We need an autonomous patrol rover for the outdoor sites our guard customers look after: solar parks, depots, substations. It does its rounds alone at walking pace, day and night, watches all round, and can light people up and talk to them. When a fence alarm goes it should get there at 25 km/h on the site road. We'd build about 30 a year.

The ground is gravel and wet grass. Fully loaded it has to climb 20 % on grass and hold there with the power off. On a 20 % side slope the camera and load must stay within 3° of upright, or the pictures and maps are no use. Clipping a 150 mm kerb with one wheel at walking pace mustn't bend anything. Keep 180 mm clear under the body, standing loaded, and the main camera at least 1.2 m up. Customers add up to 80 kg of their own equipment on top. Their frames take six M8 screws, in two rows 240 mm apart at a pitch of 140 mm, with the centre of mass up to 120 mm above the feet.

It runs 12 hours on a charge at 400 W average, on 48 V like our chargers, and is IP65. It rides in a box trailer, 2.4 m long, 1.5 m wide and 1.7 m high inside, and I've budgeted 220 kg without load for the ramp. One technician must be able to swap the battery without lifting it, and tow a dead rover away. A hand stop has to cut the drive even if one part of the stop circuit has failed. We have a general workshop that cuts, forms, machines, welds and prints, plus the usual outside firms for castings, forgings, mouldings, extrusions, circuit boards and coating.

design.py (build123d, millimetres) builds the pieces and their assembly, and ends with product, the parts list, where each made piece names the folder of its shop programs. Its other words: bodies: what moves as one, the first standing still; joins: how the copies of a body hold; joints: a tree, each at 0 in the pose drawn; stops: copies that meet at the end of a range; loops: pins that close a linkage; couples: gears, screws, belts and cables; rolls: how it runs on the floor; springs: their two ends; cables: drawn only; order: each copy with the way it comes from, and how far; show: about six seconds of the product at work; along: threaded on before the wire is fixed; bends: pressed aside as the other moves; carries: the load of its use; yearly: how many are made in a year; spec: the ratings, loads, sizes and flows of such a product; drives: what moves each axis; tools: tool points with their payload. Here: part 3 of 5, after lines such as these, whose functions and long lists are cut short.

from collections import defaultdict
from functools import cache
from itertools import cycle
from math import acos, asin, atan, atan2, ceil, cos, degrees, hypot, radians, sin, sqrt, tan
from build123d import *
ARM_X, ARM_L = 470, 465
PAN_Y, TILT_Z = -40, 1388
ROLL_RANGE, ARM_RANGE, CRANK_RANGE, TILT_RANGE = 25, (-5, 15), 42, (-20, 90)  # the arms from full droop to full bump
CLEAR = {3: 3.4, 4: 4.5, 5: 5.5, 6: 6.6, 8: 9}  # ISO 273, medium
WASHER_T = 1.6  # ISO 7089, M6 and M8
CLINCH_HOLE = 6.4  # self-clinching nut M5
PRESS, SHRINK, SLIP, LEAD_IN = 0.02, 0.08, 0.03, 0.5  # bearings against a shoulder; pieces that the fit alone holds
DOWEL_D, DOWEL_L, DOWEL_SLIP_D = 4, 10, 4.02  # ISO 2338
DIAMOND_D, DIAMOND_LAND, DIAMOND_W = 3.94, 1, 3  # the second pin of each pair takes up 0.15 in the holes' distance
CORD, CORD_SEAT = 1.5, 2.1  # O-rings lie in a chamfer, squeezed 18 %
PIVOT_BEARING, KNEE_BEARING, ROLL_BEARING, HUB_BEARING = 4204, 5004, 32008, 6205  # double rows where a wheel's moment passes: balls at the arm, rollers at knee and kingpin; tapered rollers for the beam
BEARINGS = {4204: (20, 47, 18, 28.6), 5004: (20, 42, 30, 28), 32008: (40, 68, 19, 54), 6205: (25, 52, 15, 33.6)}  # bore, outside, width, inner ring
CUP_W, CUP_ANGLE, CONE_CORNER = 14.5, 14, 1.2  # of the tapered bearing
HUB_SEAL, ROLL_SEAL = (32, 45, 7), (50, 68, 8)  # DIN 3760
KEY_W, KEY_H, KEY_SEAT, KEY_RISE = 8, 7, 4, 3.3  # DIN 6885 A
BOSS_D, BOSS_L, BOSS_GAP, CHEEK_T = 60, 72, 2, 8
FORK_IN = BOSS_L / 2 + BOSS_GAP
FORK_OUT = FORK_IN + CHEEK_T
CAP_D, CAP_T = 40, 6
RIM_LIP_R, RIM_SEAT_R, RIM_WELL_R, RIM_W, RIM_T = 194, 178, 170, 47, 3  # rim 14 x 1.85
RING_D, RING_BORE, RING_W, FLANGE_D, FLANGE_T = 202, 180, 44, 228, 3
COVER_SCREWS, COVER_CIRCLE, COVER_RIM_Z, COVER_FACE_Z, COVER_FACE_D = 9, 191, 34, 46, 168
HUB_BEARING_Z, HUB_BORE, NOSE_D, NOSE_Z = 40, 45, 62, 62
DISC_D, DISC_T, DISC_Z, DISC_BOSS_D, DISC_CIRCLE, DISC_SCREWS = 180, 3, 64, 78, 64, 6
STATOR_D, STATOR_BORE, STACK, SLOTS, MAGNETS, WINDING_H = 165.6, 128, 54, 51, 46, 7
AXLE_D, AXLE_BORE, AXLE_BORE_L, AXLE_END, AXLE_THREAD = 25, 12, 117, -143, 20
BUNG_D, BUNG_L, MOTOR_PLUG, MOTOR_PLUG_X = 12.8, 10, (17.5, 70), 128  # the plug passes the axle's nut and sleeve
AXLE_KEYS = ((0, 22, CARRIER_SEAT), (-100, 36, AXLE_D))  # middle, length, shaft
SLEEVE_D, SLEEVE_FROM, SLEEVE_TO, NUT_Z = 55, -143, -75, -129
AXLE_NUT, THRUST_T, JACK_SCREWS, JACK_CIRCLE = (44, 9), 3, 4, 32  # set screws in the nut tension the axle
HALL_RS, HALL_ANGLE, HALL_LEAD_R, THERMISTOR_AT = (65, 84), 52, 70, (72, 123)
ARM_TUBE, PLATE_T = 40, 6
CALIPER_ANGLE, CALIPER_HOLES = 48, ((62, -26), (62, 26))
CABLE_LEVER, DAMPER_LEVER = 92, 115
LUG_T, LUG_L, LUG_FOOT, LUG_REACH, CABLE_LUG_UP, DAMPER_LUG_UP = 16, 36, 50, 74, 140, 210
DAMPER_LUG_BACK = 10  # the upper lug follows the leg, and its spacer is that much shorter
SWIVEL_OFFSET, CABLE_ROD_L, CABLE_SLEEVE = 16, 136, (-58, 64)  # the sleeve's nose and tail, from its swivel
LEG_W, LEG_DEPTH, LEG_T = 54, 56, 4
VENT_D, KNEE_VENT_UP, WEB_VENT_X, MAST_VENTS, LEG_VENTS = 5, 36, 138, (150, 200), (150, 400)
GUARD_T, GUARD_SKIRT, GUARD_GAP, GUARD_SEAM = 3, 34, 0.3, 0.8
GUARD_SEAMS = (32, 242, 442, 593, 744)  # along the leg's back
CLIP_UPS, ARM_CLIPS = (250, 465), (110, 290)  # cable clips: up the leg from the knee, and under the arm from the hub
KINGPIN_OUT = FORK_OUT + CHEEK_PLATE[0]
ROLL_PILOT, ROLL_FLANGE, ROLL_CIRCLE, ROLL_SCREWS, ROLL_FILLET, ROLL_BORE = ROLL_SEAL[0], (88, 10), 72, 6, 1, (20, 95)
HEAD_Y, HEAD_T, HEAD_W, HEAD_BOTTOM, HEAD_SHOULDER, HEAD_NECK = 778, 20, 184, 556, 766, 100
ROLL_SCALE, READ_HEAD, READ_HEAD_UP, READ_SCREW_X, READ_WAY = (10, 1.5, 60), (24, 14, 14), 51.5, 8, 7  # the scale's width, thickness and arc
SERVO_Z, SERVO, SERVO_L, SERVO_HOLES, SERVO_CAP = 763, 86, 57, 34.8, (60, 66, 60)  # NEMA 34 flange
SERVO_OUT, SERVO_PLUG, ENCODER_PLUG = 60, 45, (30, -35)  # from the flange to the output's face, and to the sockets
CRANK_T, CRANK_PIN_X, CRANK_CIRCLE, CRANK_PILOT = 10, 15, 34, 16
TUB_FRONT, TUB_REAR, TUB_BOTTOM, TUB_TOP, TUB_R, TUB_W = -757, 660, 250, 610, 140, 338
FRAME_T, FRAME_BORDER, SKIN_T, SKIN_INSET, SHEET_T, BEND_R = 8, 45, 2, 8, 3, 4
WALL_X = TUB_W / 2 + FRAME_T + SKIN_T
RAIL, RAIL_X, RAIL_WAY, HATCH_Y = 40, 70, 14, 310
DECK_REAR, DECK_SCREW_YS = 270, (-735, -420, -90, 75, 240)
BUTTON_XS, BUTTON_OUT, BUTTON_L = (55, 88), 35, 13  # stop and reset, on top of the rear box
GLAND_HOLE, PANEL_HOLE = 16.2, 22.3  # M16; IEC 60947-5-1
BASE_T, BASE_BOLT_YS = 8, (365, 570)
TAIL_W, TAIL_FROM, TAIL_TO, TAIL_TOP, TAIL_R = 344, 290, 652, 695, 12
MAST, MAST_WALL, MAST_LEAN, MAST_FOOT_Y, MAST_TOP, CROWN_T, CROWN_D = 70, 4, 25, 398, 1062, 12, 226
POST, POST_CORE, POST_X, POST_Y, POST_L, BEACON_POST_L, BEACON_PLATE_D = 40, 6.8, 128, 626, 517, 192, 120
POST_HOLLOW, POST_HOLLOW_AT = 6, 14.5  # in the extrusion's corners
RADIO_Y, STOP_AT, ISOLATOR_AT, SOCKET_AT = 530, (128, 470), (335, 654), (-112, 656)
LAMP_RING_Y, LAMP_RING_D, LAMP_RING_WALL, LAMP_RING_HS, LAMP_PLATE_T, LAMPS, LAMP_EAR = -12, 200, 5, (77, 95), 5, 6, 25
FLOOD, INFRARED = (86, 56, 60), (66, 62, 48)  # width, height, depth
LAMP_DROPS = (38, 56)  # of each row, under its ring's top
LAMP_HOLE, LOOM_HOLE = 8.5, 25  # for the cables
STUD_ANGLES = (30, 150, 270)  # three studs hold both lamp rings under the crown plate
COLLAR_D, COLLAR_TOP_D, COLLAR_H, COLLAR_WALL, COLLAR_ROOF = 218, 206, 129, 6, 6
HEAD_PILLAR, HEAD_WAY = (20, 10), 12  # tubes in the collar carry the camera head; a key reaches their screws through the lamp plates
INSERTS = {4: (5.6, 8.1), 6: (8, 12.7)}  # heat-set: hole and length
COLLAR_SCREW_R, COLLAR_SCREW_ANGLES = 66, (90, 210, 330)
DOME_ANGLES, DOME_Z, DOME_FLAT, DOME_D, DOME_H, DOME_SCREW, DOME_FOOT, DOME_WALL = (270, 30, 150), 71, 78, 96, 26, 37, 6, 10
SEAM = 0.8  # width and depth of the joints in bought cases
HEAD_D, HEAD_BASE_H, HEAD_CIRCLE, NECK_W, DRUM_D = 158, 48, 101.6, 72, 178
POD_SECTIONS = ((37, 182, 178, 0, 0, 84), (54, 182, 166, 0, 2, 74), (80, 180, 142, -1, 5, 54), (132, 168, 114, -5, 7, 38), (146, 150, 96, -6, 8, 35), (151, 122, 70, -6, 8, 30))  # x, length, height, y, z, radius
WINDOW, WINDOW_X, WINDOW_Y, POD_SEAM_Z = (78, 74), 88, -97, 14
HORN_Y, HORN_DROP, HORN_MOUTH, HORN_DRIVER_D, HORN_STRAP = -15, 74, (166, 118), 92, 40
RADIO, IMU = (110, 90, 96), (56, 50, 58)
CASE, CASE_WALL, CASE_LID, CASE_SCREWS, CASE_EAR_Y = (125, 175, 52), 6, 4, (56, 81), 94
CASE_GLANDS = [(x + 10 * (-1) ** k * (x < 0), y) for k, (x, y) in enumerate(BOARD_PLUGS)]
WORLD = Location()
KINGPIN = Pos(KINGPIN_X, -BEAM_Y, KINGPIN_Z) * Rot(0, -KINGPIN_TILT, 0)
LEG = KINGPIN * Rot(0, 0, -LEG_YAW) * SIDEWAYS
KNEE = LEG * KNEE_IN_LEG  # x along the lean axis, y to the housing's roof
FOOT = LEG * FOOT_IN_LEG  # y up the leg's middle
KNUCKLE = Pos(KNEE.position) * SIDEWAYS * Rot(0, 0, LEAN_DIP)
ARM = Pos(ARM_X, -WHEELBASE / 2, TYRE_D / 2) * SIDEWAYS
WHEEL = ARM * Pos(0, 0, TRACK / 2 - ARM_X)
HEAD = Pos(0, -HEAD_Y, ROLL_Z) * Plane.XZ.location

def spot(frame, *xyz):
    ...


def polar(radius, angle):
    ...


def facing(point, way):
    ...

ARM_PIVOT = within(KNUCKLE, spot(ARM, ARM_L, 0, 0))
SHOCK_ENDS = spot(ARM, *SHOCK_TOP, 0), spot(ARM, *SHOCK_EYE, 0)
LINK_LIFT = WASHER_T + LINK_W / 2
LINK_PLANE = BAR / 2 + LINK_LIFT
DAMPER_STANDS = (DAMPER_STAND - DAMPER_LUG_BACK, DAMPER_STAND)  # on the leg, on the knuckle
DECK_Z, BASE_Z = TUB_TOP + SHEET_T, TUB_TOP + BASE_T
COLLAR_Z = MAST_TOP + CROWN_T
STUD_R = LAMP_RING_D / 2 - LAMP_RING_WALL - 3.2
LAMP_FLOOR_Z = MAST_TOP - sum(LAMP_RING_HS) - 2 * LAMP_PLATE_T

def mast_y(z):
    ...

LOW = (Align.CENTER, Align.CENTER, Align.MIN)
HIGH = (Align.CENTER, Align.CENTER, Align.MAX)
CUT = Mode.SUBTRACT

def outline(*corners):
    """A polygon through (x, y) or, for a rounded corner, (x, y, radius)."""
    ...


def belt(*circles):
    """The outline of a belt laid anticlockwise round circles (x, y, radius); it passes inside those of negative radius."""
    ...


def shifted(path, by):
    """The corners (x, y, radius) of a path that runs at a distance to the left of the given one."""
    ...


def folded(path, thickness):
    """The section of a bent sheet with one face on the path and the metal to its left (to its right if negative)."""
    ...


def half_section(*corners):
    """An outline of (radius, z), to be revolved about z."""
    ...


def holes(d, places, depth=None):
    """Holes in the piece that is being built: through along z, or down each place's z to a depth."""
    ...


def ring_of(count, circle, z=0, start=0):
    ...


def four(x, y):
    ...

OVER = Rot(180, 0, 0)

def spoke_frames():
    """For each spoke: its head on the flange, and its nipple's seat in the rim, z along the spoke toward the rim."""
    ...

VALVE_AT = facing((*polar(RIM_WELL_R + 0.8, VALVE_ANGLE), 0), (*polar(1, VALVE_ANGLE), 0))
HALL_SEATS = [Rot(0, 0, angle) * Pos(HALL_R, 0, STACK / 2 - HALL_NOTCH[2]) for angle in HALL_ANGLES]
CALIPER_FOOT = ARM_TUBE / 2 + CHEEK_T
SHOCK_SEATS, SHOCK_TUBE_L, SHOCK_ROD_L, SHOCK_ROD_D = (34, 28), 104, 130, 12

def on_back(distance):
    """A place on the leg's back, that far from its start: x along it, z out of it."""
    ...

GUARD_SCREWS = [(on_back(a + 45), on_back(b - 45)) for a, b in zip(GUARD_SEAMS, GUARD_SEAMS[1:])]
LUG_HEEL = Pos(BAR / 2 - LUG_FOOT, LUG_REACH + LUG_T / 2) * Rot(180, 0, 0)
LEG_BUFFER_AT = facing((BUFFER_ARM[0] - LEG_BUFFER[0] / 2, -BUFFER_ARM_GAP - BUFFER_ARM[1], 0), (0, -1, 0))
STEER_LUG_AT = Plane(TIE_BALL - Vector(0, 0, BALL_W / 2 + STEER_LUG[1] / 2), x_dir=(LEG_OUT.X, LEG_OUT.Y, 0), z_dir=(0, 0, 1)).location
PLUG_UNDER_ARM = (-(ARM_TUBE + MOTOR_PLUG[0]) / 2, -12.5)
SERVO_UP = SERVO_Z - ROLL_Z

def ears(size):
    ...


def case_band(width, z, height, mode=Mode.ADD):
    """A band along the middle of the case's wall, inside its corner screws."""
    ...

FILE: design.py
@cache
def make_case_gasket():
    """1.9 high in a groove of 1.5."""
    with BuildPart() as gasket:
        case_band(2, 0, 1.9)
    return gasket.part


@cache
def make_case_lid():
    with BuildPart() as lid:
        with BuildSketch():
            RectangleRounded(*CASE[:2], 6)
        extrude(amount=CASE_LID)
        holes(CLEAR[4], four(*CASE_SCREWS))
        holes(12.2, CASE_GLANDS)
    return lid.part


# ================================================================ tail and mast
def tail_line():
    w = TAIL_W / 2
    return [(w, BASE_Z), (w, TAIL_TOP, TAIL_R), (-w, TAIL_TOP, TAIL_R), (-w, BASE_Z)]


@cache
def make_mast_base():
    with BuildPart() as base:
        with BuildSketch():
            add(outline((-WALL_X, DECK_REAR, 3), (WALL_X, DECK_REAR, 3), (WALL_X, TUB_REAR, 3), (-WALL_X, TUB_REAR, 3)))
            with Locations(*[(s * POST_X, TAIL_FROM + 11) for s in (-1, 1)]):  # hand holes
                RectangleRounded(66, POST_Y - POST - TAIL_FROM, 10, align=(Align.CENTER, Align.MIN), mode=CUT)
            with Locations((0, MAST_FOOT_Y)):
                RectangleRounded(MAST - 16, MAST - 10, 8, mode=CUT)
            with Locations((0, RADIO_Y + 10)):
                RectangleRounded(84, 170, 10, mode=CUT)
        extrude(amount=BASE_T)
        holes(8, [(s * RAIL_X, y) for s in (-1, 1) for y in BASE_BOLT_YS])
        holes(CLEAR[8], [(s * POST_X, POST_Y) for s in (-1, 1)])
    return base.part


TAIL_WAYS = ((-POST_X, POST_Y - 50), (POST_X, POST_Y - 70), (POST_X - 18, RADIO_Y - 12), (POST_X + 16, RADIO_Y - 12))  # antenna, beacon, the radio's data and its aerial


@cache
def make_tail_cover():
    with BuildPart() as cover:
        extrude(Plane.XZ.offset(-TAIL_FROM) * folded(tail_line(), SHEET_T), TAIL_TO - TAIL_FROM, dir=(0, 1, 0))
        with Locations((0, mast_y(TAIL_TOP - SHEET_T / 2), TAIL_TOP)):
            Box(MAST + 0.1, MAST / cos(radians(MAST_LEAN)) + SHEET_T * tan(radians(MAST_LEAN)) + 0.1, 4 * SHEET_T, mode=CUT)
        with Locations(*[(s * POST_X, POST_Y, TAIL_TOP) for s in (-1, 1)]):  # the posts stand on the base, and are steadied here
            Box(POST + 0.8, POST + 0.8, 4 * SHEET_T, mode=CUT)
        holes(CLINCH_HOLE, [(0, RADIO_Y + y, TAIL_TOP) for y in ears(RADIO)], SHEET_T)
        holes(GLAND_HOLE, [(*at, TAIL_TOP) for at in TAIL_WAYS], SHEET_T)
        holes(PANEL_HOLE, [Pos(*STOP_AT, TAIL_TOP), facing((-TAIL_W / 2, *ISOLATOR_AT), (-1, 0, 0))], SHEET_T)
    return cover.part


@cache
def make_tail_back():
    with BuildPart() as back:
        extrude(outline(*shifted(tail_line(), SHEET_T + 0.05)), SHEET_T / 2, both=True)
    return back.part


@cache
def make_tail_front():
    with BuildPart() as front:
        add(make_tail_back())
        holes(PANEL_HOLE, [SOCKET_AT])
    return front.part


MAST_AT = Pos(0, MAST_FOOT_Y, BASE_Z) * Rot(MAST_LEAN, 0, 0)
MAST_L = (MAST_TOP - BASE_Z) / cos(radians(MAST_LEAN))
MAST_WAY_Z = MAST_TOP - LAMP_RING_HS[0] + 16
MAST_WAY = (MAST_WAY_Z - BASE_Z) / cos(radians(MAST_LEAN)) + (MAST - MAST_WALL) / 2 * tan(radians(MAST_LEAN))


@cache
def make_mast_tube():
    slant = MAST / 2 * tan(radians(MAST_LEAN))
    with BuildPart() as tube:
        with BuildSketch(Plane.XY.offset(-slant - 1)):
            RectangleRounded(MAST, MAST, MAST_WALL)
            Rectangle(MAST - 2 * MAST_WALL, MAST - 2 * MAST_WALL, mode=CUT)
        extrude(amount=MAST_L + 2 * slant + 2)
        split(bisect_by=Plane(Rot(-MAST_LEAN, 0, 0)), keep=Keep.TOP)
        split(bisect_by=Plane(Pos(0, 0, MAST_L) * Rot(-MAST_LEAN, 0, 0)), keep=Keep.BOTTOM)
        holes(LOOM_HOLE, [facing((0, -MAST / 2, MAST_WAY), (0, -1, 0))], MAST_WALL)  # the cables' way to the lamp rings
        holes(VENT_D, [Pos(0, y, up) * Rot(0, 90, 0) for y, up in zip((-12, 12), MAST_VENTS)])
    return tube.part


STUDS = [(x, y + LAMP_RING_Y) for x, y in (polar(STUD_R, a) for a in STUD_ANGLES)]
COLLAR_SCREWS = [polar(COLLAR_SCREW_R, a) for a in COLLAR_SCREW_ANGLES]
HEAD_SCREWS = ring_of(4, HEAD_CIRCLE, start=45)


@cache
def make_crown_plate():
    tail = mast_y(MAST_TOP) + 32
    with BuildPart() as crown:
        extrude(belt((0, PAN_Y, CROWN_D / 2), (108, LAMP_RING_Y + 4, 5), (MAST / 2 - 6, tail, 14), (6 - MAST / 2, tail, 14), (-108, LAMP_RING_Y + 4, 5)), CROWN_T)
        holes(70, [(0, PAN_Y)])
        holes(6, STUDS)
        holes(CLEAR[6], [(x, y + PAN_Y) for x, y in COLLAR_SCREWS])
        holes(CLEAR[8], [Pos(0, PAN_Y) * at for at in HEAD_SCREWS])
    return crown.part


def round_ring(radius, angle, z):
    return Plane((*polar(radius, angle), z), x_dir=(*polar(1, angle + 90), 0), z_dir=(*polar(1, angle), 0)).location


def lamp_ring(row):
    """It hangs from z = 0."""
    angles, drop, r = [360 * k / LAMPS for k in range(LAMPS)], LAMP_DROPS[row], LAMP_RING_D / 2
    with BuildPart() as ring:
        Cylinder(r, LAMP_RING_HS[row], align=HIGH)
        holes(LAMP_RING_D - 2 * LAMP_RING_WALL, [WORLD])
        holes(4, [round_ring(r + 1, a + s * LAMP_EAR, -drop) for a in angles for s in (-1, 1)], LAMP_RING_WALL + 2)
        holes(LAMP_HOLE, [round_ring(r + 1, a, -drop) for a in angles], LAMP_RING_WALL + 2)
        if row == 0:
            holes(LOOM_HOLE, [round_ring(r + 1, 90, MAST_WAY_Z - MAST_TOP)], LAMP_RING_WALL + 4)
    return ring.part


@cache
def make_upper_ring():
    return lamp_ring(0)


@cache
def make_lower_ring():
    return lamp_ring(1)


HORN_SCREWS = [(x, HORN_Y - LAMP_RING_Y) for x in (-24, 24)]
HORN_WAY = (0, 70)


@cache
def make_lamp_plate():
    with BuildPart() as plate:
        Cylinder(LAMP_RING_D / 2 + 8, LAMP_PLATE_T, align=HIGH)
        holes(CLEAR[6], [polar(STUD_R, a) for a in STUD_ANGLES])
        holes(5, HORN_SCREWS)
        holes(LOOM_HOLE, [HORN_WAY])
        holes(HEAD_WAY, [Pos(0, PAN_Y - LAMP_RING_Y) * at for at in HEAD_SCREWS])
    return plate.part


def lamp_body(size):
    """z points out from the ring's axis; its saddle has an ear at each side."""
    width, height, depth = size
    r = LAMP_RING_D / 2
    with BuildPart() as lamp:
        with BuildSketch(Plane.XY.offset(r + depth - 26)):
            RectangleRounded(width, height, 7)
        extrude(amount=26)
        with Locations((0, 0, r - 10)):
            Box(52, height - 10, depth, align=LOW)
        with Locations((0, 0, r + 6)), GridLocations(1, 9, 1, 4):
            Box(60, 3, depth - 34, align=LOW, mode=CUT)
        with Locations(Rot(90, 0, 0) * Rot(0, 0, 90 - LAMP_EAR - 4)):
            Cylinder(r + 3, 18, arc_size=2 * LAMP_EAR + 8, align=(None, None, Align.CENTER))
        holes(LAMP_RING_D, [Rot(90, 0, 0)])
        with BuildSketch(Plane.XY.offset(r + depth)):
            RectangleRounded(width - 14, height - 10, 4)
        extrude(amount=-6, mode=CUT)
        holes(CLEAR[4], [Rot(0, s * LAMP_EAR, 0) * Pos(0, 0, r + 4) for s in (-1, 1)], 6)
        holes(4, [(x, y, r + depth) for x, y in four(width / 2 - 3.5, height / 2 - 11)], 1)
    return lamp.part


def lamp_lens(size, columns):
    with BuildPart() as lens:
        with BuildSketch():
            RectangleRounded(size[0] - 14, size[1] - 10, 4)
        extrude(amount=5)
        with Locations((0, 0, 5)), GridLocations((size[0] - 16) / columns, (size[1] - 12) / 2, columns, 2):
            Cone(3, 10, 3.5, align=HIGH, mode=CUT)
    return lens.part


@cache
def make_floodlight():
    return lamp_body(FLOOD)


@cache
def make_floodlight_lens():
    return lamp_lens(FLOOD, 3)


@cache
def make_infrared_lamp():
    return lamp_body(INFRARED)


@cache
def make_infrared_lens():
    return lamp_lens(INFRARED, 2)


@cache
def make_head_pillar():
    with BuildPart() as pillar:
        Cylinder(HEAD_PILLAR[0] / 2, COLLAR_H)
        holes(HEAD_PILLAR[1], [WORLD])
    return pillar.part


@cache
def make_collar():
    """A cover that carries only the dome cameras; it stays under the camera head's base."""
    r, top, seat, height = COLLAR_D / 2, COLLAR_TOP_D / 2, DOME_D / 2 + 0.5, COLLAR_H - 0.6
    domes = [round_ring(DOME_FLAT, a, DOME_Z) for a in DOME_ANGLES]
    with BuildPart() as collar:
        revolve(half_section((0, 0), (r, 0), (top, height - 4), (top - 4, height), (0, height)), Axis.Z)
        with BuildSketch() as room:
            Circle(top - COLLAR_WALL)
            for angle in DOME_ANGLES:  # a thick flat behind each dome
                add(Rot(0, 0, angle) * outline((DOME_FLAT - DOME_WALL, -r), (r, -r), (r, r), (DOME_FLAT - DOME_WALL, r)), mode=CUT)
            for angle in COLLAR_SCREW_ANGLES:
                add(Rot(0, 0, angle) * belt((COLLAR_SCREW_R, 0, 8), (r, 0, 3)), mode=CUT)
        extrude(room.sketch, height - COLLAR_ROOF, mode=CUT)
        holes(40, [WORLD])
        for at in domes:  # the seat narrows to a point below, so that it prints
            extrude(at * belt((0, 0, seat), (seat - 9, seat - 2, 4), (9 - seat, seat - 2, 4), (0, 0, seat), (0, -seat * sqrt(2), 0)), r, mode=CUT)
        holes(INSERTS[4][0], [at * Pos(x, 0) for at in domes for x in (-DOME_SCREW, DOME_SCREW)], DOME_WALL)
        holes(10, domes, DOME_WALL)
        holes(HEAD_PILLAR[0] + 0.6, HEAD_SCREWS)
        holes(INSERTS[6][0], [Pos(at) * OVER for at in COLLAR_SCREWS], 16)
    return collar.part


@cache
def make_dome_camera():
    """z points out from the collar; a sunshield stands over it."""
    r = DOME_D / 2
    with BuildPart() as camera:
        revolve(half_section((0, 0), (r, 0), (r, 14), (r - 6, DOME_H - 2, 8), (29, DOME_H + 4), (26, DOME_H + 4), (26, DOME_H), (0, DOME_H)), Axis.Z)
        extrude(Plane.XZ.offset(-r + 3) * outline((-r + 8, 2), (r - 8, 2), (r - 8, 58, 22), (8 - r, 58, 22)), 5, dir=(0, 1, 0))
        with Locations((-DOME_SCREW, 0, DOME_H + 4), (DOME_SCREW, 0, DOME_H + 4)):
            CounterBoreHole(CLEAR[4] / 2, 4, DOME_H + 4 - DOME_FOOT)
    return camera.part


@cache
def make_dome_glass():
    with BuildPart() as glass:
        revolve(half_section((0, 0), (26, 0), (26, 20, 17), (0, 20)), Axis.Z)
    return glass.part


@cache
def make_head_base():
    r = HEAD_D / 2
    with BuildPart() as base:
        revolve(half_section((0, 0), (r, 0), (r, HEAD_BASE_H), (30.1, HEAD_BASE_H), (30.1, HEAD_BASE_H - 16), (36, HEAD_BASE_H - 16), (36, HEAD_BASE_H - 26.1), (0, HEAD_BASE_H - 26.1)), Axis.Z)
        holes(8, [at * OVER for at in HEAD_SCREWS], 20)
        with Locations(round_ring(r, 225, 20)):  # a sealed screw
            Cylinder(6, 6, mode=CUT)
            Cylinder(4, 3, align=HIGH)
    return base.part


@cache
def make_head_neck():
    """The part that pans, from the joint with its base."""
    r, axis, w = HEAD_D / 2, TILT_Z - COLLAR_Z - COLLAR_H - HEAD_BASE_H, NECK_W / 2
    with BuildPart() as neck:
        revolve(half_section((0, -26), (35.9, -26), (35.9, -16.1), (30, -16.1), (30, 0.6), (r, 0.6), (r, axis), (0, axis)), Axis.Z)
        for side in (-1, 1):
            extrude(Plane.XZ * outline((side * w, axis + 1), (side * w, 34, 16), (side * (r + 1), 25), (side * (r + 1), axis + 1)), r + 1, both=True, mode=CUT)
        with Locations(Pos(0, 0, axis) * Rot(0, 90, 0)):
            Cylinder(DRUM_D / 2, NECK_W)
        holes(50.2, [Pos(0, 0, axis) * Rot(0, 90, 0)])
        revolve(half_section((r - SEAM, 12), (r + 1, 12), (r + 1, 12 + SEAM), (r - SEAM, 12 + SEAM)), Axis.Z, mode=CUT)
        with Locations(Pos(0, 0, axis) * Rot(12, 0, 0) * Pos(0, DRUM_D / 2, 0)):
            Box(NECK_W, 2 * SEAM, SEAM, mode=CUT)
    return neck.part

@cache
def make_head_pods():
    """Daylight and thermal camera on one shaft, looking along -y; each has a seam round its back, and the first a wiper."""
    with BuildPart() as pods:
        for x, length, height, y, z, radius in POD_SECTIONS:
            with BuildSketch(Plane.YZ.offset(x)), Locations((y, z)):
                RectangleRounded(length, height, radius)
        loft()
        skin = section(pods.part, Plane.XY.offset(POD_SEAM_Z), mode=Mode.PRIVATE)
        with BuildSketch(Plane.XY.offset(POD_SEAM_Z)):
            with Locations((POD_SECTIONS[2][0] - 8, 20)):
                Rectangle(100, 100, align=(Align.MIN, Align.MIN))
            add(skin.moved(Pos(-SEAM, -SEAM, -POD_SEAM_Z)), mode=CUT)
        extrude(amount=SEAM, mode=CUT)
        with BuildSketch(Plane.XZ.offset(-WINDOW_Y)), Locations((WINDOW_X, 4)):
            RectangleRounded(WINDOW[0] + 14, WINDOW[1] + 14, 14)
        extrude(amount=-50)
        with BuildSketch(Plane.XZ.offset(-WINDOW_Y)), Locations((WINDOW_X, 4)):
            RectangleRounded(*WINDOW, 9)
        extrude(amount=-4, mode=CUT)
        with Locations((WINDOW_X, WINDOW_Y - 2, WINDOW[1] / 2 + 9)):
            Box(WINDOW[0] - 8, 16, 3)
        mirror(about=Plane.YZ)
        with Locations((WINDOW[0] / 2 - WINDOW_X + 3.5, WINDOW_Y, 4)):
            Box(4, 8, WINDOW[1] - 16)
            with Locations(Pos(0, 0, 8 - WINDOW[1] / 2) * Rot(90, 0, 0)):
                Cylinder(3.2, 11)
        with Locations(Rot(0, 90, 0)):
            Cylinder(25, NECK_W + 10)
    return pods.part


@cache
def make_head_window():
    with BuildPart() as window:
        with BuildSketch():
            RectangleRounded(*WINDOW, 9)
        extrude(amount=3)
    return window.part


@cache
def make_horn():
    """z points to its mouth, from the trunnion screws."""
    r, (width, height) = HORN_DRIVER_D / 2, HORN_MOUTH
    flare = ((30, 86, 80, 39), (75, 104, 88, 38), (115, 136, 102, 36), (145, width, height, 34))
    with BuildPart() as horn:
        for z, w, h, corner in flare:
            with BuildSketch(Plane.XY.offset(z)):
                RectangleRounded(w, h, corner)
        loft()
        for z, w, h, corner in flare:
            with BuildSketch(Plane.XY.offset(z + 0.5)):
                RectangleRounded(w - 8, h - 8, corner - 4)
        loft(mode=CUT)
        revolve(half_section((0, -48), (r - 6, -48, 12), (r, -20), (r, 20), (r - 4, 34), (26, 34), (21, 132), (14, 132), (14, 126), (0, 126)), Axis.Z)
        with Locations((0, 0, 126)):
            Box(4, 30, 6, align=LOW)
        holes(6, [facing((s * r, 0, 0), (s, 0, 0)) for s in (-1, 1)], 12)
    return horn.part


@cache
def make_horn_bracket():
    w, end = HORN_DRIVER_D / 2 + SHEET_T, -HORN_DROP - HORN_STRAP / 2
    with BuildPart() as bracket:
        extrude(Plane.XZ * folded([(w, end), (w, 0, BEND_R + SHEET_T), (-w, 0, BEND_R + SHEET_T), (-w, end)], SHEET_T), HORN_STRAP / 2, both=True)
        holes(CLEAR[6], [Pos(0, 0, -HORN_DROP) * Rot(0, 90, 0)])
        holes(CLEAR[5], [(x, 0) for x, _ in HORN_SCREWS], SHEET_T)
    return bracket.part


def post_section():
    """A 40 x 40 slotted extrusion, slot 8."""
    r = POST / 2
    side = [(r - 2, -r), (r, 2 - r), (r, -4), (r - 4, -4), (r - 4, -10), (r - 7, -10), (8, -5), (8, 5), (r - 7, 10), (r - 4, 10), (r - 4, 4), (r, 4), (r, r - 2)][1:]
    return [(x * cos(radians(a)) - y * sin(radians(a)), x * sin(radians(a)) + y * cos(radians(a))) for a in range(0, 360, 90) for x, y in side]


POST_HOLLOWS = [[(x + i * POST_HOLLOW / 2, y + j * POST_HOLLOW / 2) for i, j in ((-1, -1), (1, -1), (1, 1), (-1, 1))] for x, y in four(POST_HOLLOW_AT, POST_HOLLOW_AT)]


def post(length):
    with BuildPart() as piece:
        extrude(outline(*post_section()), length)
        for corners in POST_HOLLOWS:
            extrude(outline(*corners), length, mode=CUT)
        holes(POST_CORE, [Pos(0, 0, length)], length)
        holes(8, [OVER, Pos(0, 0, length)], 20)
    return piece.part


@cache
def make_antenna_post():
    return post(POST_L)


@cache
def make_beacon_post():
    return post(BEACON_POST_L)


@cache
def make_antenna():
    with BuildPart() as antenna:
        revolve(half_section((0, -14), (4, -14), (4, 0), (27, 0), (29, 20), (41, 42), (41, 48, 3), (0, 50)), Axis.Z)
    return antenna.part


@cache
def make_beacon_plate():
    with BuildPart() as plate:
        Cylinder(BEACON_PLATE_D / 2, SHEET_T, align=LOW)
        holes(CLEAR[8], [WORLD])
    return plate.part


@cache
def make_beacon_foot():
    with BuildPart() as foot:
        revolve(half_section((0, -14), (4, -14), (4, 0), (50, 0), (50, 8), (44, 22), (0, 22)), Axis.Z)
        with Locations(*ring_of(3, 92, 8, 30)):
            Cylinder(3, 11, align=LOW)
    return foot.part


@cache
def make_beacon_lens():
    with BuildPart() as lens:
        revolve(half_section((39, 0), (42, 0), (40, 48, 8), (0, 48), (0, 45), (37, 45, 5)), Axis.Z)
        for z in range(6, 40, 8):
            with Locations((0, 0, z)):
                Torus(42 - z / 24, 0.8)
    return lens.part


def panel_part(*head):
    """For a 22 mm panel hole (IEC 60947-5-1), with its thread toward -z."""
    with BuildPart() as part:
        revolve(half_section((0, -26), (11, -26), (11, 0), *head), Axis.Z)
    return part.part


@cache
def make_stop_button():
    return panel_part((15, 0), (15, 12), (10, 12), (10, 18), (20, 18), (20, 28, 6), (0, 30))


@cache
def make_push_button():
    """For a 16 mm panel hole."""
    with BuildPart() as button:
        revolve(half_section((0, -BUTTON_L), (8, -BUTTON_L), (8, 0), (9.5, 0), (9.5, 2), (8, 2), (8, 9, 1), (0, 9)), Axis.Z)
    return button.part


@cache
def make_aerial():
    return panel_part((22, 0), (22, 26, 8), (0, 28))


@cache
def make_isolator():
    with BuildPart() as isolator:
        add(panel_part((24, 0), (24, 6), (18, 12), (0, 12)))
        with Locations((0, 0, 12)):
            Box(44, 9, 24, rotation=(0, 0, 40))
    return isolator.part


@cache
def make_socket():
    return panel_part((19, 0), (19, 4), (16, 4), (16, 15, 4), (0, 16))


# ================================================================ standard parts
@cache
def make_screw(kind, d, length):
    """Its origin is the face that bears on the work, or the top of a countersunk head; the shank points to -z."""
    head = {"ISO4762": {4: 7, 5: 8.5, 6: 10, 8: 13}, "ISO7380": {3: 5.7, 4: 7.6, 5: 9.5, 6: 10.5, 8: 14}, "ISO10642": {6: 13.4, 8: 17.9}}[kind][d] / 2
    top = {"ISO4762": [(d / 2, 0), (head, 0), (head, 0.9 * d), (0.9 * head, d), (0, d)], "ISO7380": [(d / 2, 0), (head, 0), (head, 0.08 * d), (0.8 * head, 0.33 * d), (0.42 * head, 0.55 * d), (0, 0.55 * d)], "ISO10642": [(d / 2, d / 2 - head), (head, 0), (0, 0)]}[kind]
    with BuildPart() as screw:
        revolve(half_section((0, -length), (0.4 * d, -length), (d / 2, 0.5 - length), *top), Axis.Z)
        with BuildSketch(Plane.XY.offset(top[-1][1])):
            RegularPolygon(0.36 * d, 6)
        extrude(amount=-0.4 * d, mode=CUT)
    return screw.part


@cache
def make_shoulder_screw(d, length):
    """ISO 7379, from its shoulder's seat."""
    thread_d, thread_l, head_d, head_h = {10: (8, 13, 16, 7), 12: (10, 16, 18, 9)}[d]
    r, top = d / 2 - 0.01, length + head_h
    with BuildPart() as screw:
        revolve(half_section((0, -thread_l), (thread_d / 2, -thread_l), (thread_d / 2, 0), (r, 0), (r, length), (head_d / 2, length), (head_d / 2, top), (0, top)), Axis.Z)
        with BuildSketch(Plane.XY.offset(top)):
            RegularPolygon(d / 4, 6, major_radius=False)
        extrude(amount=-0.55 * head_h, mode=CUT)
    return screw.part


@cache
def make_set_screw(d, length):
    with BuildPart() as screw:
        revolve(half_section((0, -length), (0.4 * d, -length), (d / 2, 0.1 * d - length), (d / 2, 0), (0, 0)), Axis.Z)
        with BuildSketch():
            RegularPolygon(d / 4, 6, major_radius=False)
        extrude(amount=-0.6 * d, mode=CUT)
    return screw.part


@cache
def make_dowel():
    with BuildPart() as dowel:
        Cylinder(DOWEL_D / 2, DOWEL_L, align=LOW)
        chamfer(dowel.edges().filter_by(GeomType.CIRCLE), 0.4)
    return dowel.part


@cache
def make_diamond_pin():
    """Its head is relieved along x, the line to the round dowel."""
    shank, head, half, edge = (DOWEL_D + PRESS) / 2, DIAMOND_D / 2, DOWEL_L / 2, 0.4
    tip = sqrt(DIAMOND_D**2 - DIAMOND_LAND**2) / 2 * DIAMOND_W / (DIAMOND_W - DIAMOND_LAND)
    with BuildPart() as pin:
        revolve(half_section((0, 0), (shank - edge, 0), (shank, edge), (shank, half), (head, half), (head, DOWEL_L - edge), (head - edge, DOWEL_L), (0, DOWEL_L)), Axis.Z)
        with BuildSketch(Plane.XY.offset(half)):
            Circle(DOWEL_D)
            add(outline((DIAMOND_W / 2, 0), (0, tip), (-DIAMOND_W / 2, 0), (0, -tip)), mode=CUT)
        extrude(amount=half, mode=CUT)
    return pin.part


@cache
def make_axle_nut():
    """Run on by hand over the motor's cable, up to the thrust washer."""
    with BuildPart() as nut:
        Cylinder(AXLE_NUT[0] / 2, AXLE_NUT[1], align=LOW)
        holes(AXLE_THREAD, [WORLD])
        holes(6, ring_of(JACK_SCREWS, JACK_CIRCLE, start=45))
    return nut.part


@cache
def make_o_ring(bore):
    with BuildPart() as ring:
        Torus((bore + CORD) / 2, CORD / 2)
    return ring.part


@cache
def make_nut(d, flats, height, collar=0):
    with BuildPart() as nut:
        with BuildSketch():
            RegularPolygon(flats / 2, 6, major_radius=False)
        extrude(amount=height)
        if collar:
            Cylinder(0.44 * flats, height + collar, align=LOW)
        holes(d, [WORLD])
    return nut.part


@cache
def make_ring(bore, outside, height):
    with BuildPart() as ring:
        Cylinder(outside / 2, height, align=LOW)
        holes(bore, [WORLD])
    return ring.part


def make_inner_ring(number):
    bore, _, width, inner = BEARINGS[number]
    return make_ring(bore, inner, width)


def make_outer_ring(number):
    _, outside, width, inner = BEARINGS[number]
    return make_ring(inner + 0.1, outside, width)


def race(z):
    """The radius of the tapered bearing's outer raceway, from the cup's back."""
    return BEARINGS[ROLL_BEARING][3] / 2 + z * tan(radians(CUP_ANGLE))


@cache
def make_cone():
    """The inner ring with its rollers and cage."""
    bore, width = BEARINGS[ROLL_BEARING][0] / 2, BEARINGS[ROLL_BEARING][2]
    with BuildPart() as cone:
        revolve(half_section((bore + CONE_CORNER, 0), (race(0) - 0.05, 0), (race(CUP_W) - 0.05, CUP_W), (race(0), width), (bore + CONE_CORNER, width), (bore, width - CONE_CORNER), (bore, CONE_CORNER)), Axis.Z)
    return cone.part


@cache
def make_cup():
    outside = BEARINGS[ROLL_BEARING][1] / 2
    with BuildPart() as cup:
        revolve(half_section((race(0), 0), (outside, 0), (outside, CUP_W), (race(CUP_W), CUP_W)), Axis.Z)
    return cup.part


@cache
def make_key(length):
    with BuildPart() as key:
        with BuildSketch(Plane.YZ):
            SlotOverall(length, KEY_W, rotation=90)
        extrude(amount=KEY_H)
    return key.part


@cache
def make_clinch_nut():
    with BuildPart() as nut:
        revolve(half_section((2.5, -0.9), (CLINCH_HOLE / 2, -0.9), (CLINCH_HOLE / 2, 0), (4.35, 0), (4.35, 2), (2.5, 2)), Axis.Z)
    return nut.part


@cache
def make_insert(d):
    """As melted in: its knurl, 0.6 larger than the hole, isn't drawn"""
    with BuildPart() as insert:
        Cylinder(INSERTS[d][0] / 2, INSERTS[d][1], align=HIGH)
        holes(d, [WORLD])
    return insert.part


@cache
def make_pillar(d, length, stud):
    with BuildPart() as pillar:
        with BuildSketch():
            RegularPolygon(d, 6, major_radius=False)
        extrude(amount=length)
        Cylinder(d / 2, stud, align=HIGH)
        holes(d, [Pos(0, 0, length)], min(12, length - 2))
    return pillar.part


STUD_L = MAST_TOP - LAMP_FLOOR_Z + CROWN_T + 10


@cache
def make_stud():
    with BuildPart() as stud:
        Cylinder(3, STUD_L, align=HIGH)
    return stud.part


@cache
def make_grommet():
    r = LOOM_HOLE / 2
    with BuildPart() as grommet:
        revolve(half_section((r - 1, -6.5), (r + 2, -6.5), (r + 2, -5), (r, -5), (r, 0), (r + 2, 0), (r + 2, 1.5), (r - 1, 1.5)), Axis.Z)
    return grommet.part


@cache
def make_ring_grommet():
    """The same grommet, as it lies in the lamp ring's curved wall; z points out from the ring's axis."""
    r, outside, inside = LOOM_HOLE / 2, LAMP_RING_D / 2, LAMP_RING_D / 2 - LAMP_RING_WALL
    with BuildPart() as grommet:
        Cylinder(r + 2, LAMP_RING_D, align=LOW)
        with Locations(Rot(90, 0, 0)):
            Cylinder(outside + 1.5, 4 * r, mode=Mode.INTERSECT)
            Cylinder(inside - 1.5, 4 * r, mode=CUT)
        add(Pos(0, 2 * r) * Rot(90, 0, 0) * make_ring(2 * inside, 2 * outside, 4 * r) - make_ring(r, LOOM_HOLE, LAMP_RING_D), mode=CUT)
        holes(LOOM_HOLE - 2, [WORLD])
    return grommet.part


@cache
def make_gland(d):
    r, (bore, flange, cap, height) = d / 2, {12: (3, 7.5, 8.3, 22), 16: (4.5, 9.4, 10.6, 25)}[d]
    with BuildPart() as gland:
        revolve(half_section((bore, -8), (r, -8), (r, 0), (flange, 0), (flange, 3.5), (r - 0.4, 3.5), (r - 0.4, 5.5), (cap, 5.5), (cap, height - 6), (r - 0.4, height), (bore, height)), Axis.Z)
    return gland.part


# ================================================================ where each copy goes, and in what order
# Every screw that has no lock nut or jam nut is set with medium thread lock; one that holds a plastic piece has a nylon patch instead, as the liquid cracks ABS and ASA.
places, where, bodies = defaultdict(list), {}, defaultdict(list, {"front beam": []})
joins, joints, loops, couples, stops, springs, bends, drives, order = ([] for _ in range(9))
UP, DOWN = Vector(0, 0, 1), Vector(0, 0, -1)


def put(piece, at, body="body"):
    places[piece].append(at)
    name = f"{piece}-{len(places[piece])}"
    where[name] = at
    bodies[body].append(name)
    return name


def way(frame, *xyz):
    return spot(frame, *xyz) - frame.position


def step(copies, side=None, travel=60):
    return {"put": [copies] if isinstance(copies, str) else list(copies), **({} if side is None else {"from": list(side), "travel": travel})}


def along(copies, travel=60, sign=1):
    """A step for copies that come in along their own z."""
    copies = [copies] if isinstance(copies, str) else copies
    return step(copies, way(where[copies[0]], 0, 0, sign), travel)


def fit(piece, frames, body="body", travel=40):
    return along([put(piece, at, body) for at in frames], travel)


def group(name, steps):
    order.append({"group": name, "steps": steps})
    return "@" + name


def join(how, first, *others):
    joins.extend([first, other, how] for other in others)


def joint(name, kind, on, moves, at, axis, **more):
    joints.append({"name": name, "type": kind, "on": on, "moves": moves, "at": list(at), "axis": list(axis), **more})


def loop(first, second, at, axis, **more):
    loops.append({"between": [first, second], "at": list(at), "axis": list(axis), **more})


def clinch(sheet, frames):
    nuts = [put("Clinch nut", at) for at in frames]
    join("press", sheet, *nuts)
    return along(nuts, 10)


def link_pin(at, body="body", stand=0):
    """A shoulder screw on a hard washer, which keeps its narrow shoulder out of the aluminium. Gives the steps before the eye goes on, and the screw's."""
    seat = at * Pos(0, 0, WASHER_T)
    spacer, screw = {0: (None, "Shoulder screw"), DAMPER_STANDS[0]: ("Short damper spacer", "Medium shoulder screw"), DAMPER_STANDS[1]: ("Damper spacer", "Long shoulder screw")}[stand]
    under = [fit("Washer M8", [at], body, 8)] + ([fit(spacer, [seat], body, 8)] if stand else [])
    return under, fit(screw, [seat], body, 40 + stand)


def o_ring(bore, corner, body):
    """In the chamfer under that face's bore."""
    return fit(f"O-ring {bore}", [corner * Pos(0, 0, -CORD_SEAT * (1 - sqrt(0.5)))], body, 10)


def grommet(wall, at, piece="Grommet"):
    ring = put(piece, at)
    join("snap", ring, wall)
    return along(ring, 15)


class Corner:
    """Takes frames of the front +x corner to one of the four: mirrored across the middle, turned half round, or both."""

    def __init__(self, end, hand):
        self.end, self.hand, self.turn = end, hand, Rot(0, 0, 180 * (end == "rear"))
        self.name = f"{end} {'left' if (hand > 0) == (end == 'front') else 'right'}"

    def spot(self, frame, *xyz):
        point = spot(frame, *xyz)
        return spot(self.turn, self.hand * point.X, point.Y, point.Z)

    def way(self, frame, *xyz):
        return self.spot(frame, *xyz) - self.spot(frame, 0, 0, 0)

    def at(self, frame, flat=False):
        """For a piece that is symmetric in its y; if flat, in its z."""
        return Plane(self.spot(frame, 0, 0, 0), self.way(frame, 1, 0, 0), self.way(frame, 0, 0, self.hand if flat else 1)).location


def bearing_pair(number, boss, spacer, at, turning, fixed, over=BOSS_L):
    """Two bearings against the boss's shoulders, with a spacer between their inner rings."""
    steps = []
    for side in (at, at * OVER):
        seat = side * Pos(0, 0, over / 2 - BEARINGS[number][2])
        rings = [put(f"Outer ring {number}", seat, turning), put(f"Inner ring {number}", seat, fixed)]
        join("press", boss, rings[0])
        steps += [along(rings, 30)] if steps else [along(rings, 30), along(put(spacer, at, fixed), 80, -1)]
    return steps


def pivot(boss, at, turning, fixed, bearing=PIVOT_BEARING, spacer="Pivot spacer", pin="Pivot pin", out=FORK_OUT):
    """Steps that fit out a boss, and steps that pin it in its fork."""
    under = at * OVER * Pos(0, 0, out)
    pinning = [fit(pin, [at], fixed, 100), fit("Pivot cap", [under], fixed, 10), fit("Countersunk screw M8x20", [under * Pos(0, 0, CAP_T)], fixed, 25)]
    return bearing_pair(bearing, boss, spacer, at, turning, fixed), pinning


def fork_bush(cheek, at, body, mouth, bush="Pivot bush"):
    """It comes in by the fork's mouth, and is drawn into the cheek under the cap; the boss then enters with 2 to spare."""
    piece = put(bush, at * OVER * Pos(0, 0, BOSS_L / 2), body)
    join("press", cheek, piece)
    return {"put": [piece], "path": [list(way(at, 0, 0, 14)), list(mouth * 70)]}


def build_wheel(c, wheel, arm):
    at, turned = c.at(WHEEL), c.at(WHEEL) * OVER
    out = way(at, 0, 0, 1)
    ring, rim, tyre, magnets = (put(piece, at, wheel) for piece in ("Motor ring", "Rim", "Tyre", "Magnet ring"))
    join("glue", ring, magnets)
    join("press", tyre, rim)  # the tube's air presses the beads on their seats
    lacing = [step(ring), step(magnets, out), step(rim, out, 80)]
    for head, seat in spoke_frames():
        lacing += [along(put("Spoke", at * head, wheel), 12), along(put("Nipple", at * seat, wheel), 20)]
    lacing += [fit("Valve", [at * VALVE_AT], wheel), fit("Valve nut", [at * VALVE_AT * OVER * Pos(0, 0, RIM_T + 0.9)], wheel, 32)]
    laced = group(f"{c.name} laced wheel", lacing + [{**step(tyre), "in_place": "opened"}])  # levered over the rim's lip

    axle, carrier, stator = (put(piece, at, arm) for piece in ("Axle", "Stator carrier", "Stator"))
    keys = [put(f"Key {length}", at * Pos(d / 2 - KEY_SEAT, 0, z), arm) for z, length, d in AXLE_KEYS]
    heads = [put("Winding head", side * Pos(0, 0, STACK / 2), arm) for side in (at, turned)]
    sensors, on_winding = [put("Hall sensor", turned * seat, arm) for seat in HALL_SEATS], turned * Pos(0, 0, STACK / 2 + WINDING_H)
    hall, thermistor = put("Hall board", on_winding, arm), put("Thermistor", on_winding * Rot(0, 0, THERMISTOR_AT[1]) * Pos(THERMISTOR_AT[0], 0), arm)
    join("press", axle, carrier)
    join("glue", stator, carrier, *sensors)
    join("glue", heads[1], hall, thermistor)
    core = [step(axle), step(keys[0], way(at, 1, 0, 0), 20), step(carrier, -out, 160), step([stator, *heads], -out, 200), step(sensors, -out, 20), step([hall, thermistor], -out, 20)]

    covers, closing = [put("Outer cover", at, wheel), put("Inner cover", turned, wheel)], []
    for cover, side, name in zip(covers, (at, turned), ("outer", "inner")):
        rings = [put(f"{part} ring {HUB_BEARING}", side * Pos(0, 0, HUB_BEARING_Z), body) for part, body in (("Outer", wheel), ("Inner", arm))]
        join("press", cover, rings[0])
        fitted = group(f"{c.name} {name} cover", [step(cover), along(rings, 40, -1)])
        closing.append([o_ring(RING_BORE, side * Pos(0, 0, RING_W / 2), wheel), step(fitted, way(side, 0, 0, 1), 140),
                        fit("Cap screw M4x20", [side * p for p in ring_of(COVER_SCREWS, COVER_CIRCLE, COVER_RIM_Z)], wheel, 25)])
    # A mandrel in the axle's tip runs in the outer bearing before the stator reaches the magnets, and keeps it off them.
    steps = [step(laced), *closing[0], step(group(f"{c.name} stator", core), -out, 120), *closing[1]]
    cap, seal = put("Hub cap", at * Pos(0, 0, NOSE_Z), wheel), put("Shaft seal", turned * Pos(0, 0, DISC_Z - HUB_SEAL[2]), wheel)
    join("press", covers[0], cap)
    join("press", covers[1], seal)
    bung = put("Axle bung", turned * Pos(0, 0, -AXLE_END - BUNG_L), arm)
    join("press", axle, bung)
    steps += [o_ring(HUB_BORE, at * Pos(0, 0, NOSE_Z), wheel), along(cap, 15), along(seal, 100), along(bung, 15), fit("Seal sleeve", [turned * Pos(0, 0, (HUB_BEARING_Z + BEARINGS[HUB_BEARING][2] - SLEEVE_TO) / 2)], arm, 110),
              fit("Brake disc", [turned * Pos(0, 0, DISC_Z)], wheel, 100), fit("Button screw M5x12", [turned * p for p in ring_of(DISC_SCREWS, DISC_CIRCLE, DISC_Z + DISC_T)], wheel, 20), step(keys[1], way(at, 1, 0, 0), 20)]
    joint(wheel, "hinge", arm, wheel, at.position, (1, 0, 0))
    drives.append({"joint": wheel, "by": [stator, magnets], "rated": 63, "peak": 95, "speed": 1740, "brake": True})
    return group(wheel, steps), tyre


def strut(name, pieces, on, to, eye, pin, axis, offset=0):
    """A cylinder that swivels on one body, and its rod that is pinned to another; gives both copies."""
    line = (pin - eye).normalized()
    line = line.rotate(Axis((0, 0, 0), axis), degrees(asin(offset / (pin - eye).length)))
    outer = put(pieces[0], Plane(eye, -line if offset else line, -axis if offset > 0 else axis).location, name)
    inner = put(pieces[1], Plane(pin, -line, axis).location, name + " rod")
    joint(name, "hinge", on, name, eye, axis)
    joint(name + " rod", "slide", name, name + " rod", pin, line)
    loop(name + " rod", to, pin, axis)
    return [outer, inner]


CABLE_LUG, DAMPER_LUG = (KNEE * Plane((x, up, 0), x_dir=(1, 0, 0), z_dir=(0, 1, 0)).location for x, up in ((0, CABLE_LUG_UP), (DAMPER_LUG_BACK, DAMPER_LUG_UP)))
LEG_CLIPS = [FOOT * Plane((-LEG_DEPTH / 2, up, 0), x_dir=(0, 0, 1), z_dir=(-1, 0, 0)).location for up in CLIP_UPS]
UNDER_ARM = [ARM * Plane((x, -ARM_TUBE / 2, 0), x_dir=(0, 0, 1), z_dir=(0, -1, 0)).location for x in ARM_CLIPS]


def clips(frames, body):
    return [fit("Cable clip", frames, body, 20), fit("Button screw M4x8", [at * Pos(0, 0, 2) for at in frames], body, 25)]


def build_corner(c):
    """A leg with its knuckle, arm and wheel. Gives the steps that hang it on its beam."""
    beam, leg, knuckle, arm, wheel = f"{c.end} beam", *(f"{c.name} {part}" for part in ("leg", "knuckle", "arm", "wheel"))
    out, axis, inward = c.way(LEG, 0, 0, 1), c.way(KNUCKLE, 1, 0, 0), c.way(KNUCKLE, 0, 0, -1)
    kingpin, lean, swing = c.at(KINGPIN), c.at(KNUCKLE * Rot(0, 90, 0)), c.at(ARM * Pos(ARM_L, 0) * OVER)

    boss = put("Leg boss", kingpin, leg)
    sides = [put("Leg side", c.at(LEG * Pos(0, 0, s * (LEG_W - LEG_T) / 2), True), leg) for s in (-1, 1)]
    back, belly, housing = put("Leg back", c.at(LEG, True), leg), put("Leg belly", c.at(LEG, True), leg), put("Knee housing", Plane(c.spot(KNEE, 0, 0, 0), c.way(KNEE, c.hand, 0, 0), out).location, leg)
    lugs = [put(piece, c.at(at * LUG_HEEL, True), leg) for piece, at in (("Link lug", CABLE_LUG), ("Damper lug", DAMPER_LUG))] + [put("Steering lug", c.at(STEER_LUG_AT), leg)]
    for plate in (*sides, back, belly):
        join("weld", plate, boss, housing)
    for side in sides:
        join("weld", side, back, belly)
    join("weld", sides[0], *lugs)
    fitting, pin_leg = pivot(boss, kingpin, leg, beam, KNEE_BEARING, "Knee spacer", "Kingpin", KINGPIN_OUT)
    steps = [step(sides[0]), step([back, belly], out), step(sides[1], out), step(boss, c.way(LEG, -1, 0, 0)), step(housing, c.way(KNEE, 0, -1, 0)), step(lugs, -out), *fitting, fork_bush(housing, lean, leg, -out)]
    for piece, seam, screws in zip(("Upper guard", "Middle guard", "Lower guard", "Lower guard"), GUARD_SEAMS, GUARD_SCREWS):
        steps.append(step(put(piece, c.at(LEG * on_back(seam)), leg), (c.way(LEG * screws[0], 0, 0, 1) + c.way(LEG * screws[1], 0, 0, 1)).normalized(), 70))
        steps += [fit("Button screw M4x8", [c.at(LEG * at * Pos(0, 0, GUARD_T))], leg, 15) for at in screws]
    welded_leg = group(leg, steps + [fit("Leg buffer", [c.at(DAMPER_LUG * LUG_HEEL * LEG_BUFFER_AT)], leg, 15)])

    boss, bar = put("Knee boss", lean, knuckle), put("Knuckle bar", c.at(KNUCKLE), knuckle)
    cheeks = [put("Knuckle cheek", c.at(KNUCKLE * Pos(0, 0, ARM_PIVOT.Z + s * (FORK_IN + CHEEK_T / 2)), True), knuckle) for s in (1, -1)]
    join("weld", bar, boss, *cheeks)
    fitting, pin_knuckle = pivot(boss, lean, knuckle, leg, KNEE_BEARING, "Knee spacer")
    welded_knuckle = group(knuckle, [step(bar), step(boss, -inward), step(cheeks, -axis), *fitting, fork_bush(cheeks[0], swing, knuckle, c.way(ARM, -1, 0, 0))])

    boss, tube, sleeve = put("Pivot boss", swing, arm), put("Arm tube", c.at(ARM, True), arm), put("Axle sleeve", c.at(WHEEL), arm)
    lugs = [put("Shock lug", c.at(ARM * Pos(0, 0, s * (ARM_TUBE + PLATE_T) / 2), True), arm) for s in (-1, 1)]
    bracket = put("Caliper bracket", c.at(ARM * Pos(0, 0, CALIPER_FOOT - CHEEK_T / 2), True), arm)
    join("weld", tube, boss, sleeve, bracket, *lugs)
    join("weld", sleeve, bracket)
    fitting, pin_arm = pivot(boss, swing, arm, knuckle)
    welded_arm = group(arm, [step(tube), step(boss, c.way(ARM, 1, 0, 0)), step(sleeve, c.way(ARM, -1, 0, 0)), step(lugs[0], inward, 20), step([lugs[1], bracket], -inward), *fitting])

    joint(leg, "hinge", beam, leg, kingpin.position, way(kingpin, 0, 0, 1))
    joint(knuckle, "hinge", leg, knuckle, lean.position, axis if axis.Y > 0 else -axis)
    joint(arm, "hinge", knuckle, arm, swing.position, c.hand * inward, range=list(ARM_RANGE))
    top, eye = (c.spot(WORLD, end) for end in SHOCK_ENDS)
    shock = strut(f"{c.name} shock", ("Shock body", "Shock rod"), knuckle, arm, top, eye, inward)
    seats = [top + (eye - top).normalized() * SHOCK_SEATS[0], eye + (top - eye).normalized() * SHOCK_SEATS[1]]
    spring = put("Shock spring", facing(seats[1], top - eye), f"{c.name} shock rod")
    springs.append({"copy": spring, "from": [f"{c.name} shock rod", list(seats[1])], "to": [f"{c.name} shock", list(seats[0])]})
    bumper = put("Shock bumper", facing(seats[1], top - eye), f"{c.name} shock rod")
    bends.append([bumper, shock[0]])
    stops.extend({"joint": arm, "at": at, "between": shock} for at in ARM_RANGE)
    steps = [step(welded_knuckle), step(welded_arm, c.way(ARM, -1, 0, 0), 120), *pin_arm, step([*shock, spring, bumper], UP, 80), fit("Horn buffer", [facing(top + inward * FORK_OUT, inward)], knuckle, 10)]
    for piece, at, half, washer, body in (("Cap screw M8x110", top, FORK_OUT, WASHER_T, knuckle), ("Cap screw M8x65", eye, ARM_TUBE / 2 + PLATE_T, 0, arm)):
        steps += [fit(piece, [facing(at + inward * (half + washer), inward)], body, 120), fit("Lock nut M8", [facing(at - inward * half, -inward)], body, 20)]
    steps = [step(welded_leg), step(group(f"{c.name} suspension", steps), inward, 120), *pin_knuckle]

    for name, pieces, lug, lever, offset, stands in (("lean cable", ("Cable sleeve", "Cable rod"), CABLE_LUG, CABLE_LEVER, c.hand * SWIVEL_OFFSET, (0, 0)),
                                                     ("damper", ("Damper tube", "Damper rod"), DAMPER_LUG, DAMPER_LEVER, 0, DAMPER_STANDS)):
        ends = c.spot(lug, LINK_PLANE + stands[0], LUG_REACH, 0), c.spot(KNUCKLE, LINK_PLANE + stands[1], 0, -lever)
        under, pins = zip(*[link_pin(facing(end - axis * (LINK_LIFT + stand), axis), body, stand) for end, body, stand in zip(ends, (leg, knuckle), stands)])
        steps += [*under[0], *under[1], step(strut(f"{c.name} {name}", pieces, leg, knuckle, *ends, axis, offset), axis, 40), *pins]

    motor, tyre = build_wheel(c, wheel, arm)
    tyres.append([wheel, tyre])
    caliper = ARM * Rot(0, 0, CALIPER_ANGLE)
    plug = put("Motor plug", c.at(ARM * Pos(MOTOR_PLUG_X, *PLUG_UNDER_ARM) * Rot(0, 90, 0)), arm)
    tie = put("Cable tie", c.at(ARM * Pos(MOTOR_PLUG_X + MOTOR_PLUG[1] / 2 - 12, 0) * Plane.ZY.location, True), arm)
    join("tie", tie, tube, plug)
    washer = c.at(WHEEL * Pos(0, 0, NUT_Z) * OVER)
    nut = washer * Pos(0, 0, THRUST_T)
    return [step(group(f"{c.name} corner", steps), c.way(LEG, 0.3, 0, 1).normalized(), 120), *pin_leg,
            step(motor, -inward, 120), fit("Thrust washer", [washer], arm, 30), fit("Axle nut", [nut], arm, 30),
            fit("Set screw M6x10", [nut * p for p in ring_of(JACK_SCREWS, JACK_CIRCLE, 10, 45)], arm, 20), step(put("Caliper", c.at(caliper), arm), c.way(caliper, 1, 0, 0), 40),
            fit("Cap screw M6x20", [c.at(caliper * Pos(*at, ARM_TUBE / 2) * OVER) for at in CALIPER_HOLES], arm, 25),
            step(plug, DOWN, 20), {**step(tie), "in_place": "tied"}, *[s for at in LEG_CLIPS for s in clips([c.at(at)], leg)], *clips([c.at(at) for at in UNDER_ARM], arm)]


def build_head(end):
    """What a head plate carries: the roll shaft with its encoder, and the steering servo with its crank."""
    head, crank = Corner(end, 1).turn * HEAD, f"{end} steering"
    servo, inward = head * Pos(0, SERVO_UP, -HEAD_T), way(head, 0, 0, -1)
    flange = Plane(spot(servo, 0, 0, -SERVO_OUT), way(head, -1, 0, 0), inward).location
    case, output = put("Servo case", servo), put("Servo output", flange, crank)
    joint(crank, "hinge", "body", crank, flange.position, inward, range=[-CRANK_RANGE, CRANK_RANGE], after={f"{end} roll": 0})
    # Steering and roll share the room beside the tub. The buffers on horn and leg meet the side frame before any metal does, and stop the roll there, with or without power:
    # at 3 degrees with the inner wheel turned 23, at 7.5 with 18, at 11 with 13, at 15 with 6 and at 18 with 1. Straight ahead, the roll buffers stop the body first.
    # The controller reads both roll encoders, and keeps the lock toward the side that the tub has swung to inside that line.
    drives.append({"joint": crank, "by": [case, output], "rated": 36, "peak": 80, "speed": 75, "brake": True})
    return [along(put("Roll shaft", head), 140, -1), fit("Cap screw M8x25", [head * OVER * p for p in ring_of(ROLL_SCREWS, ROLL_CIRCLE, HEAD_T + ROLL_FLANGE[1])], travel=30),
            step([case, output], inward, 70), fit("Countersunk screw M6x30", [head * Pos(x, SERVO_UP + y) for x, y in four(SERVO_HOLES, SERVO_HOLES)]),
            fit("Steering crank", [flange], crank, 15), fit("Cap screw M6x20", [flange * p for p in ring_of(4, CRANK_CIRCLE, CRANK_T, 45)], crank, 25),
            fit("Roll encoder", [head * Pos(0, READ_HEAD_UP)]), fit("Button screw M3x20", [head * Pos(s * READ_SCREW_X, READ_HEAD_UP, READ_HEAD[2]) for s in (-1, 1)])]
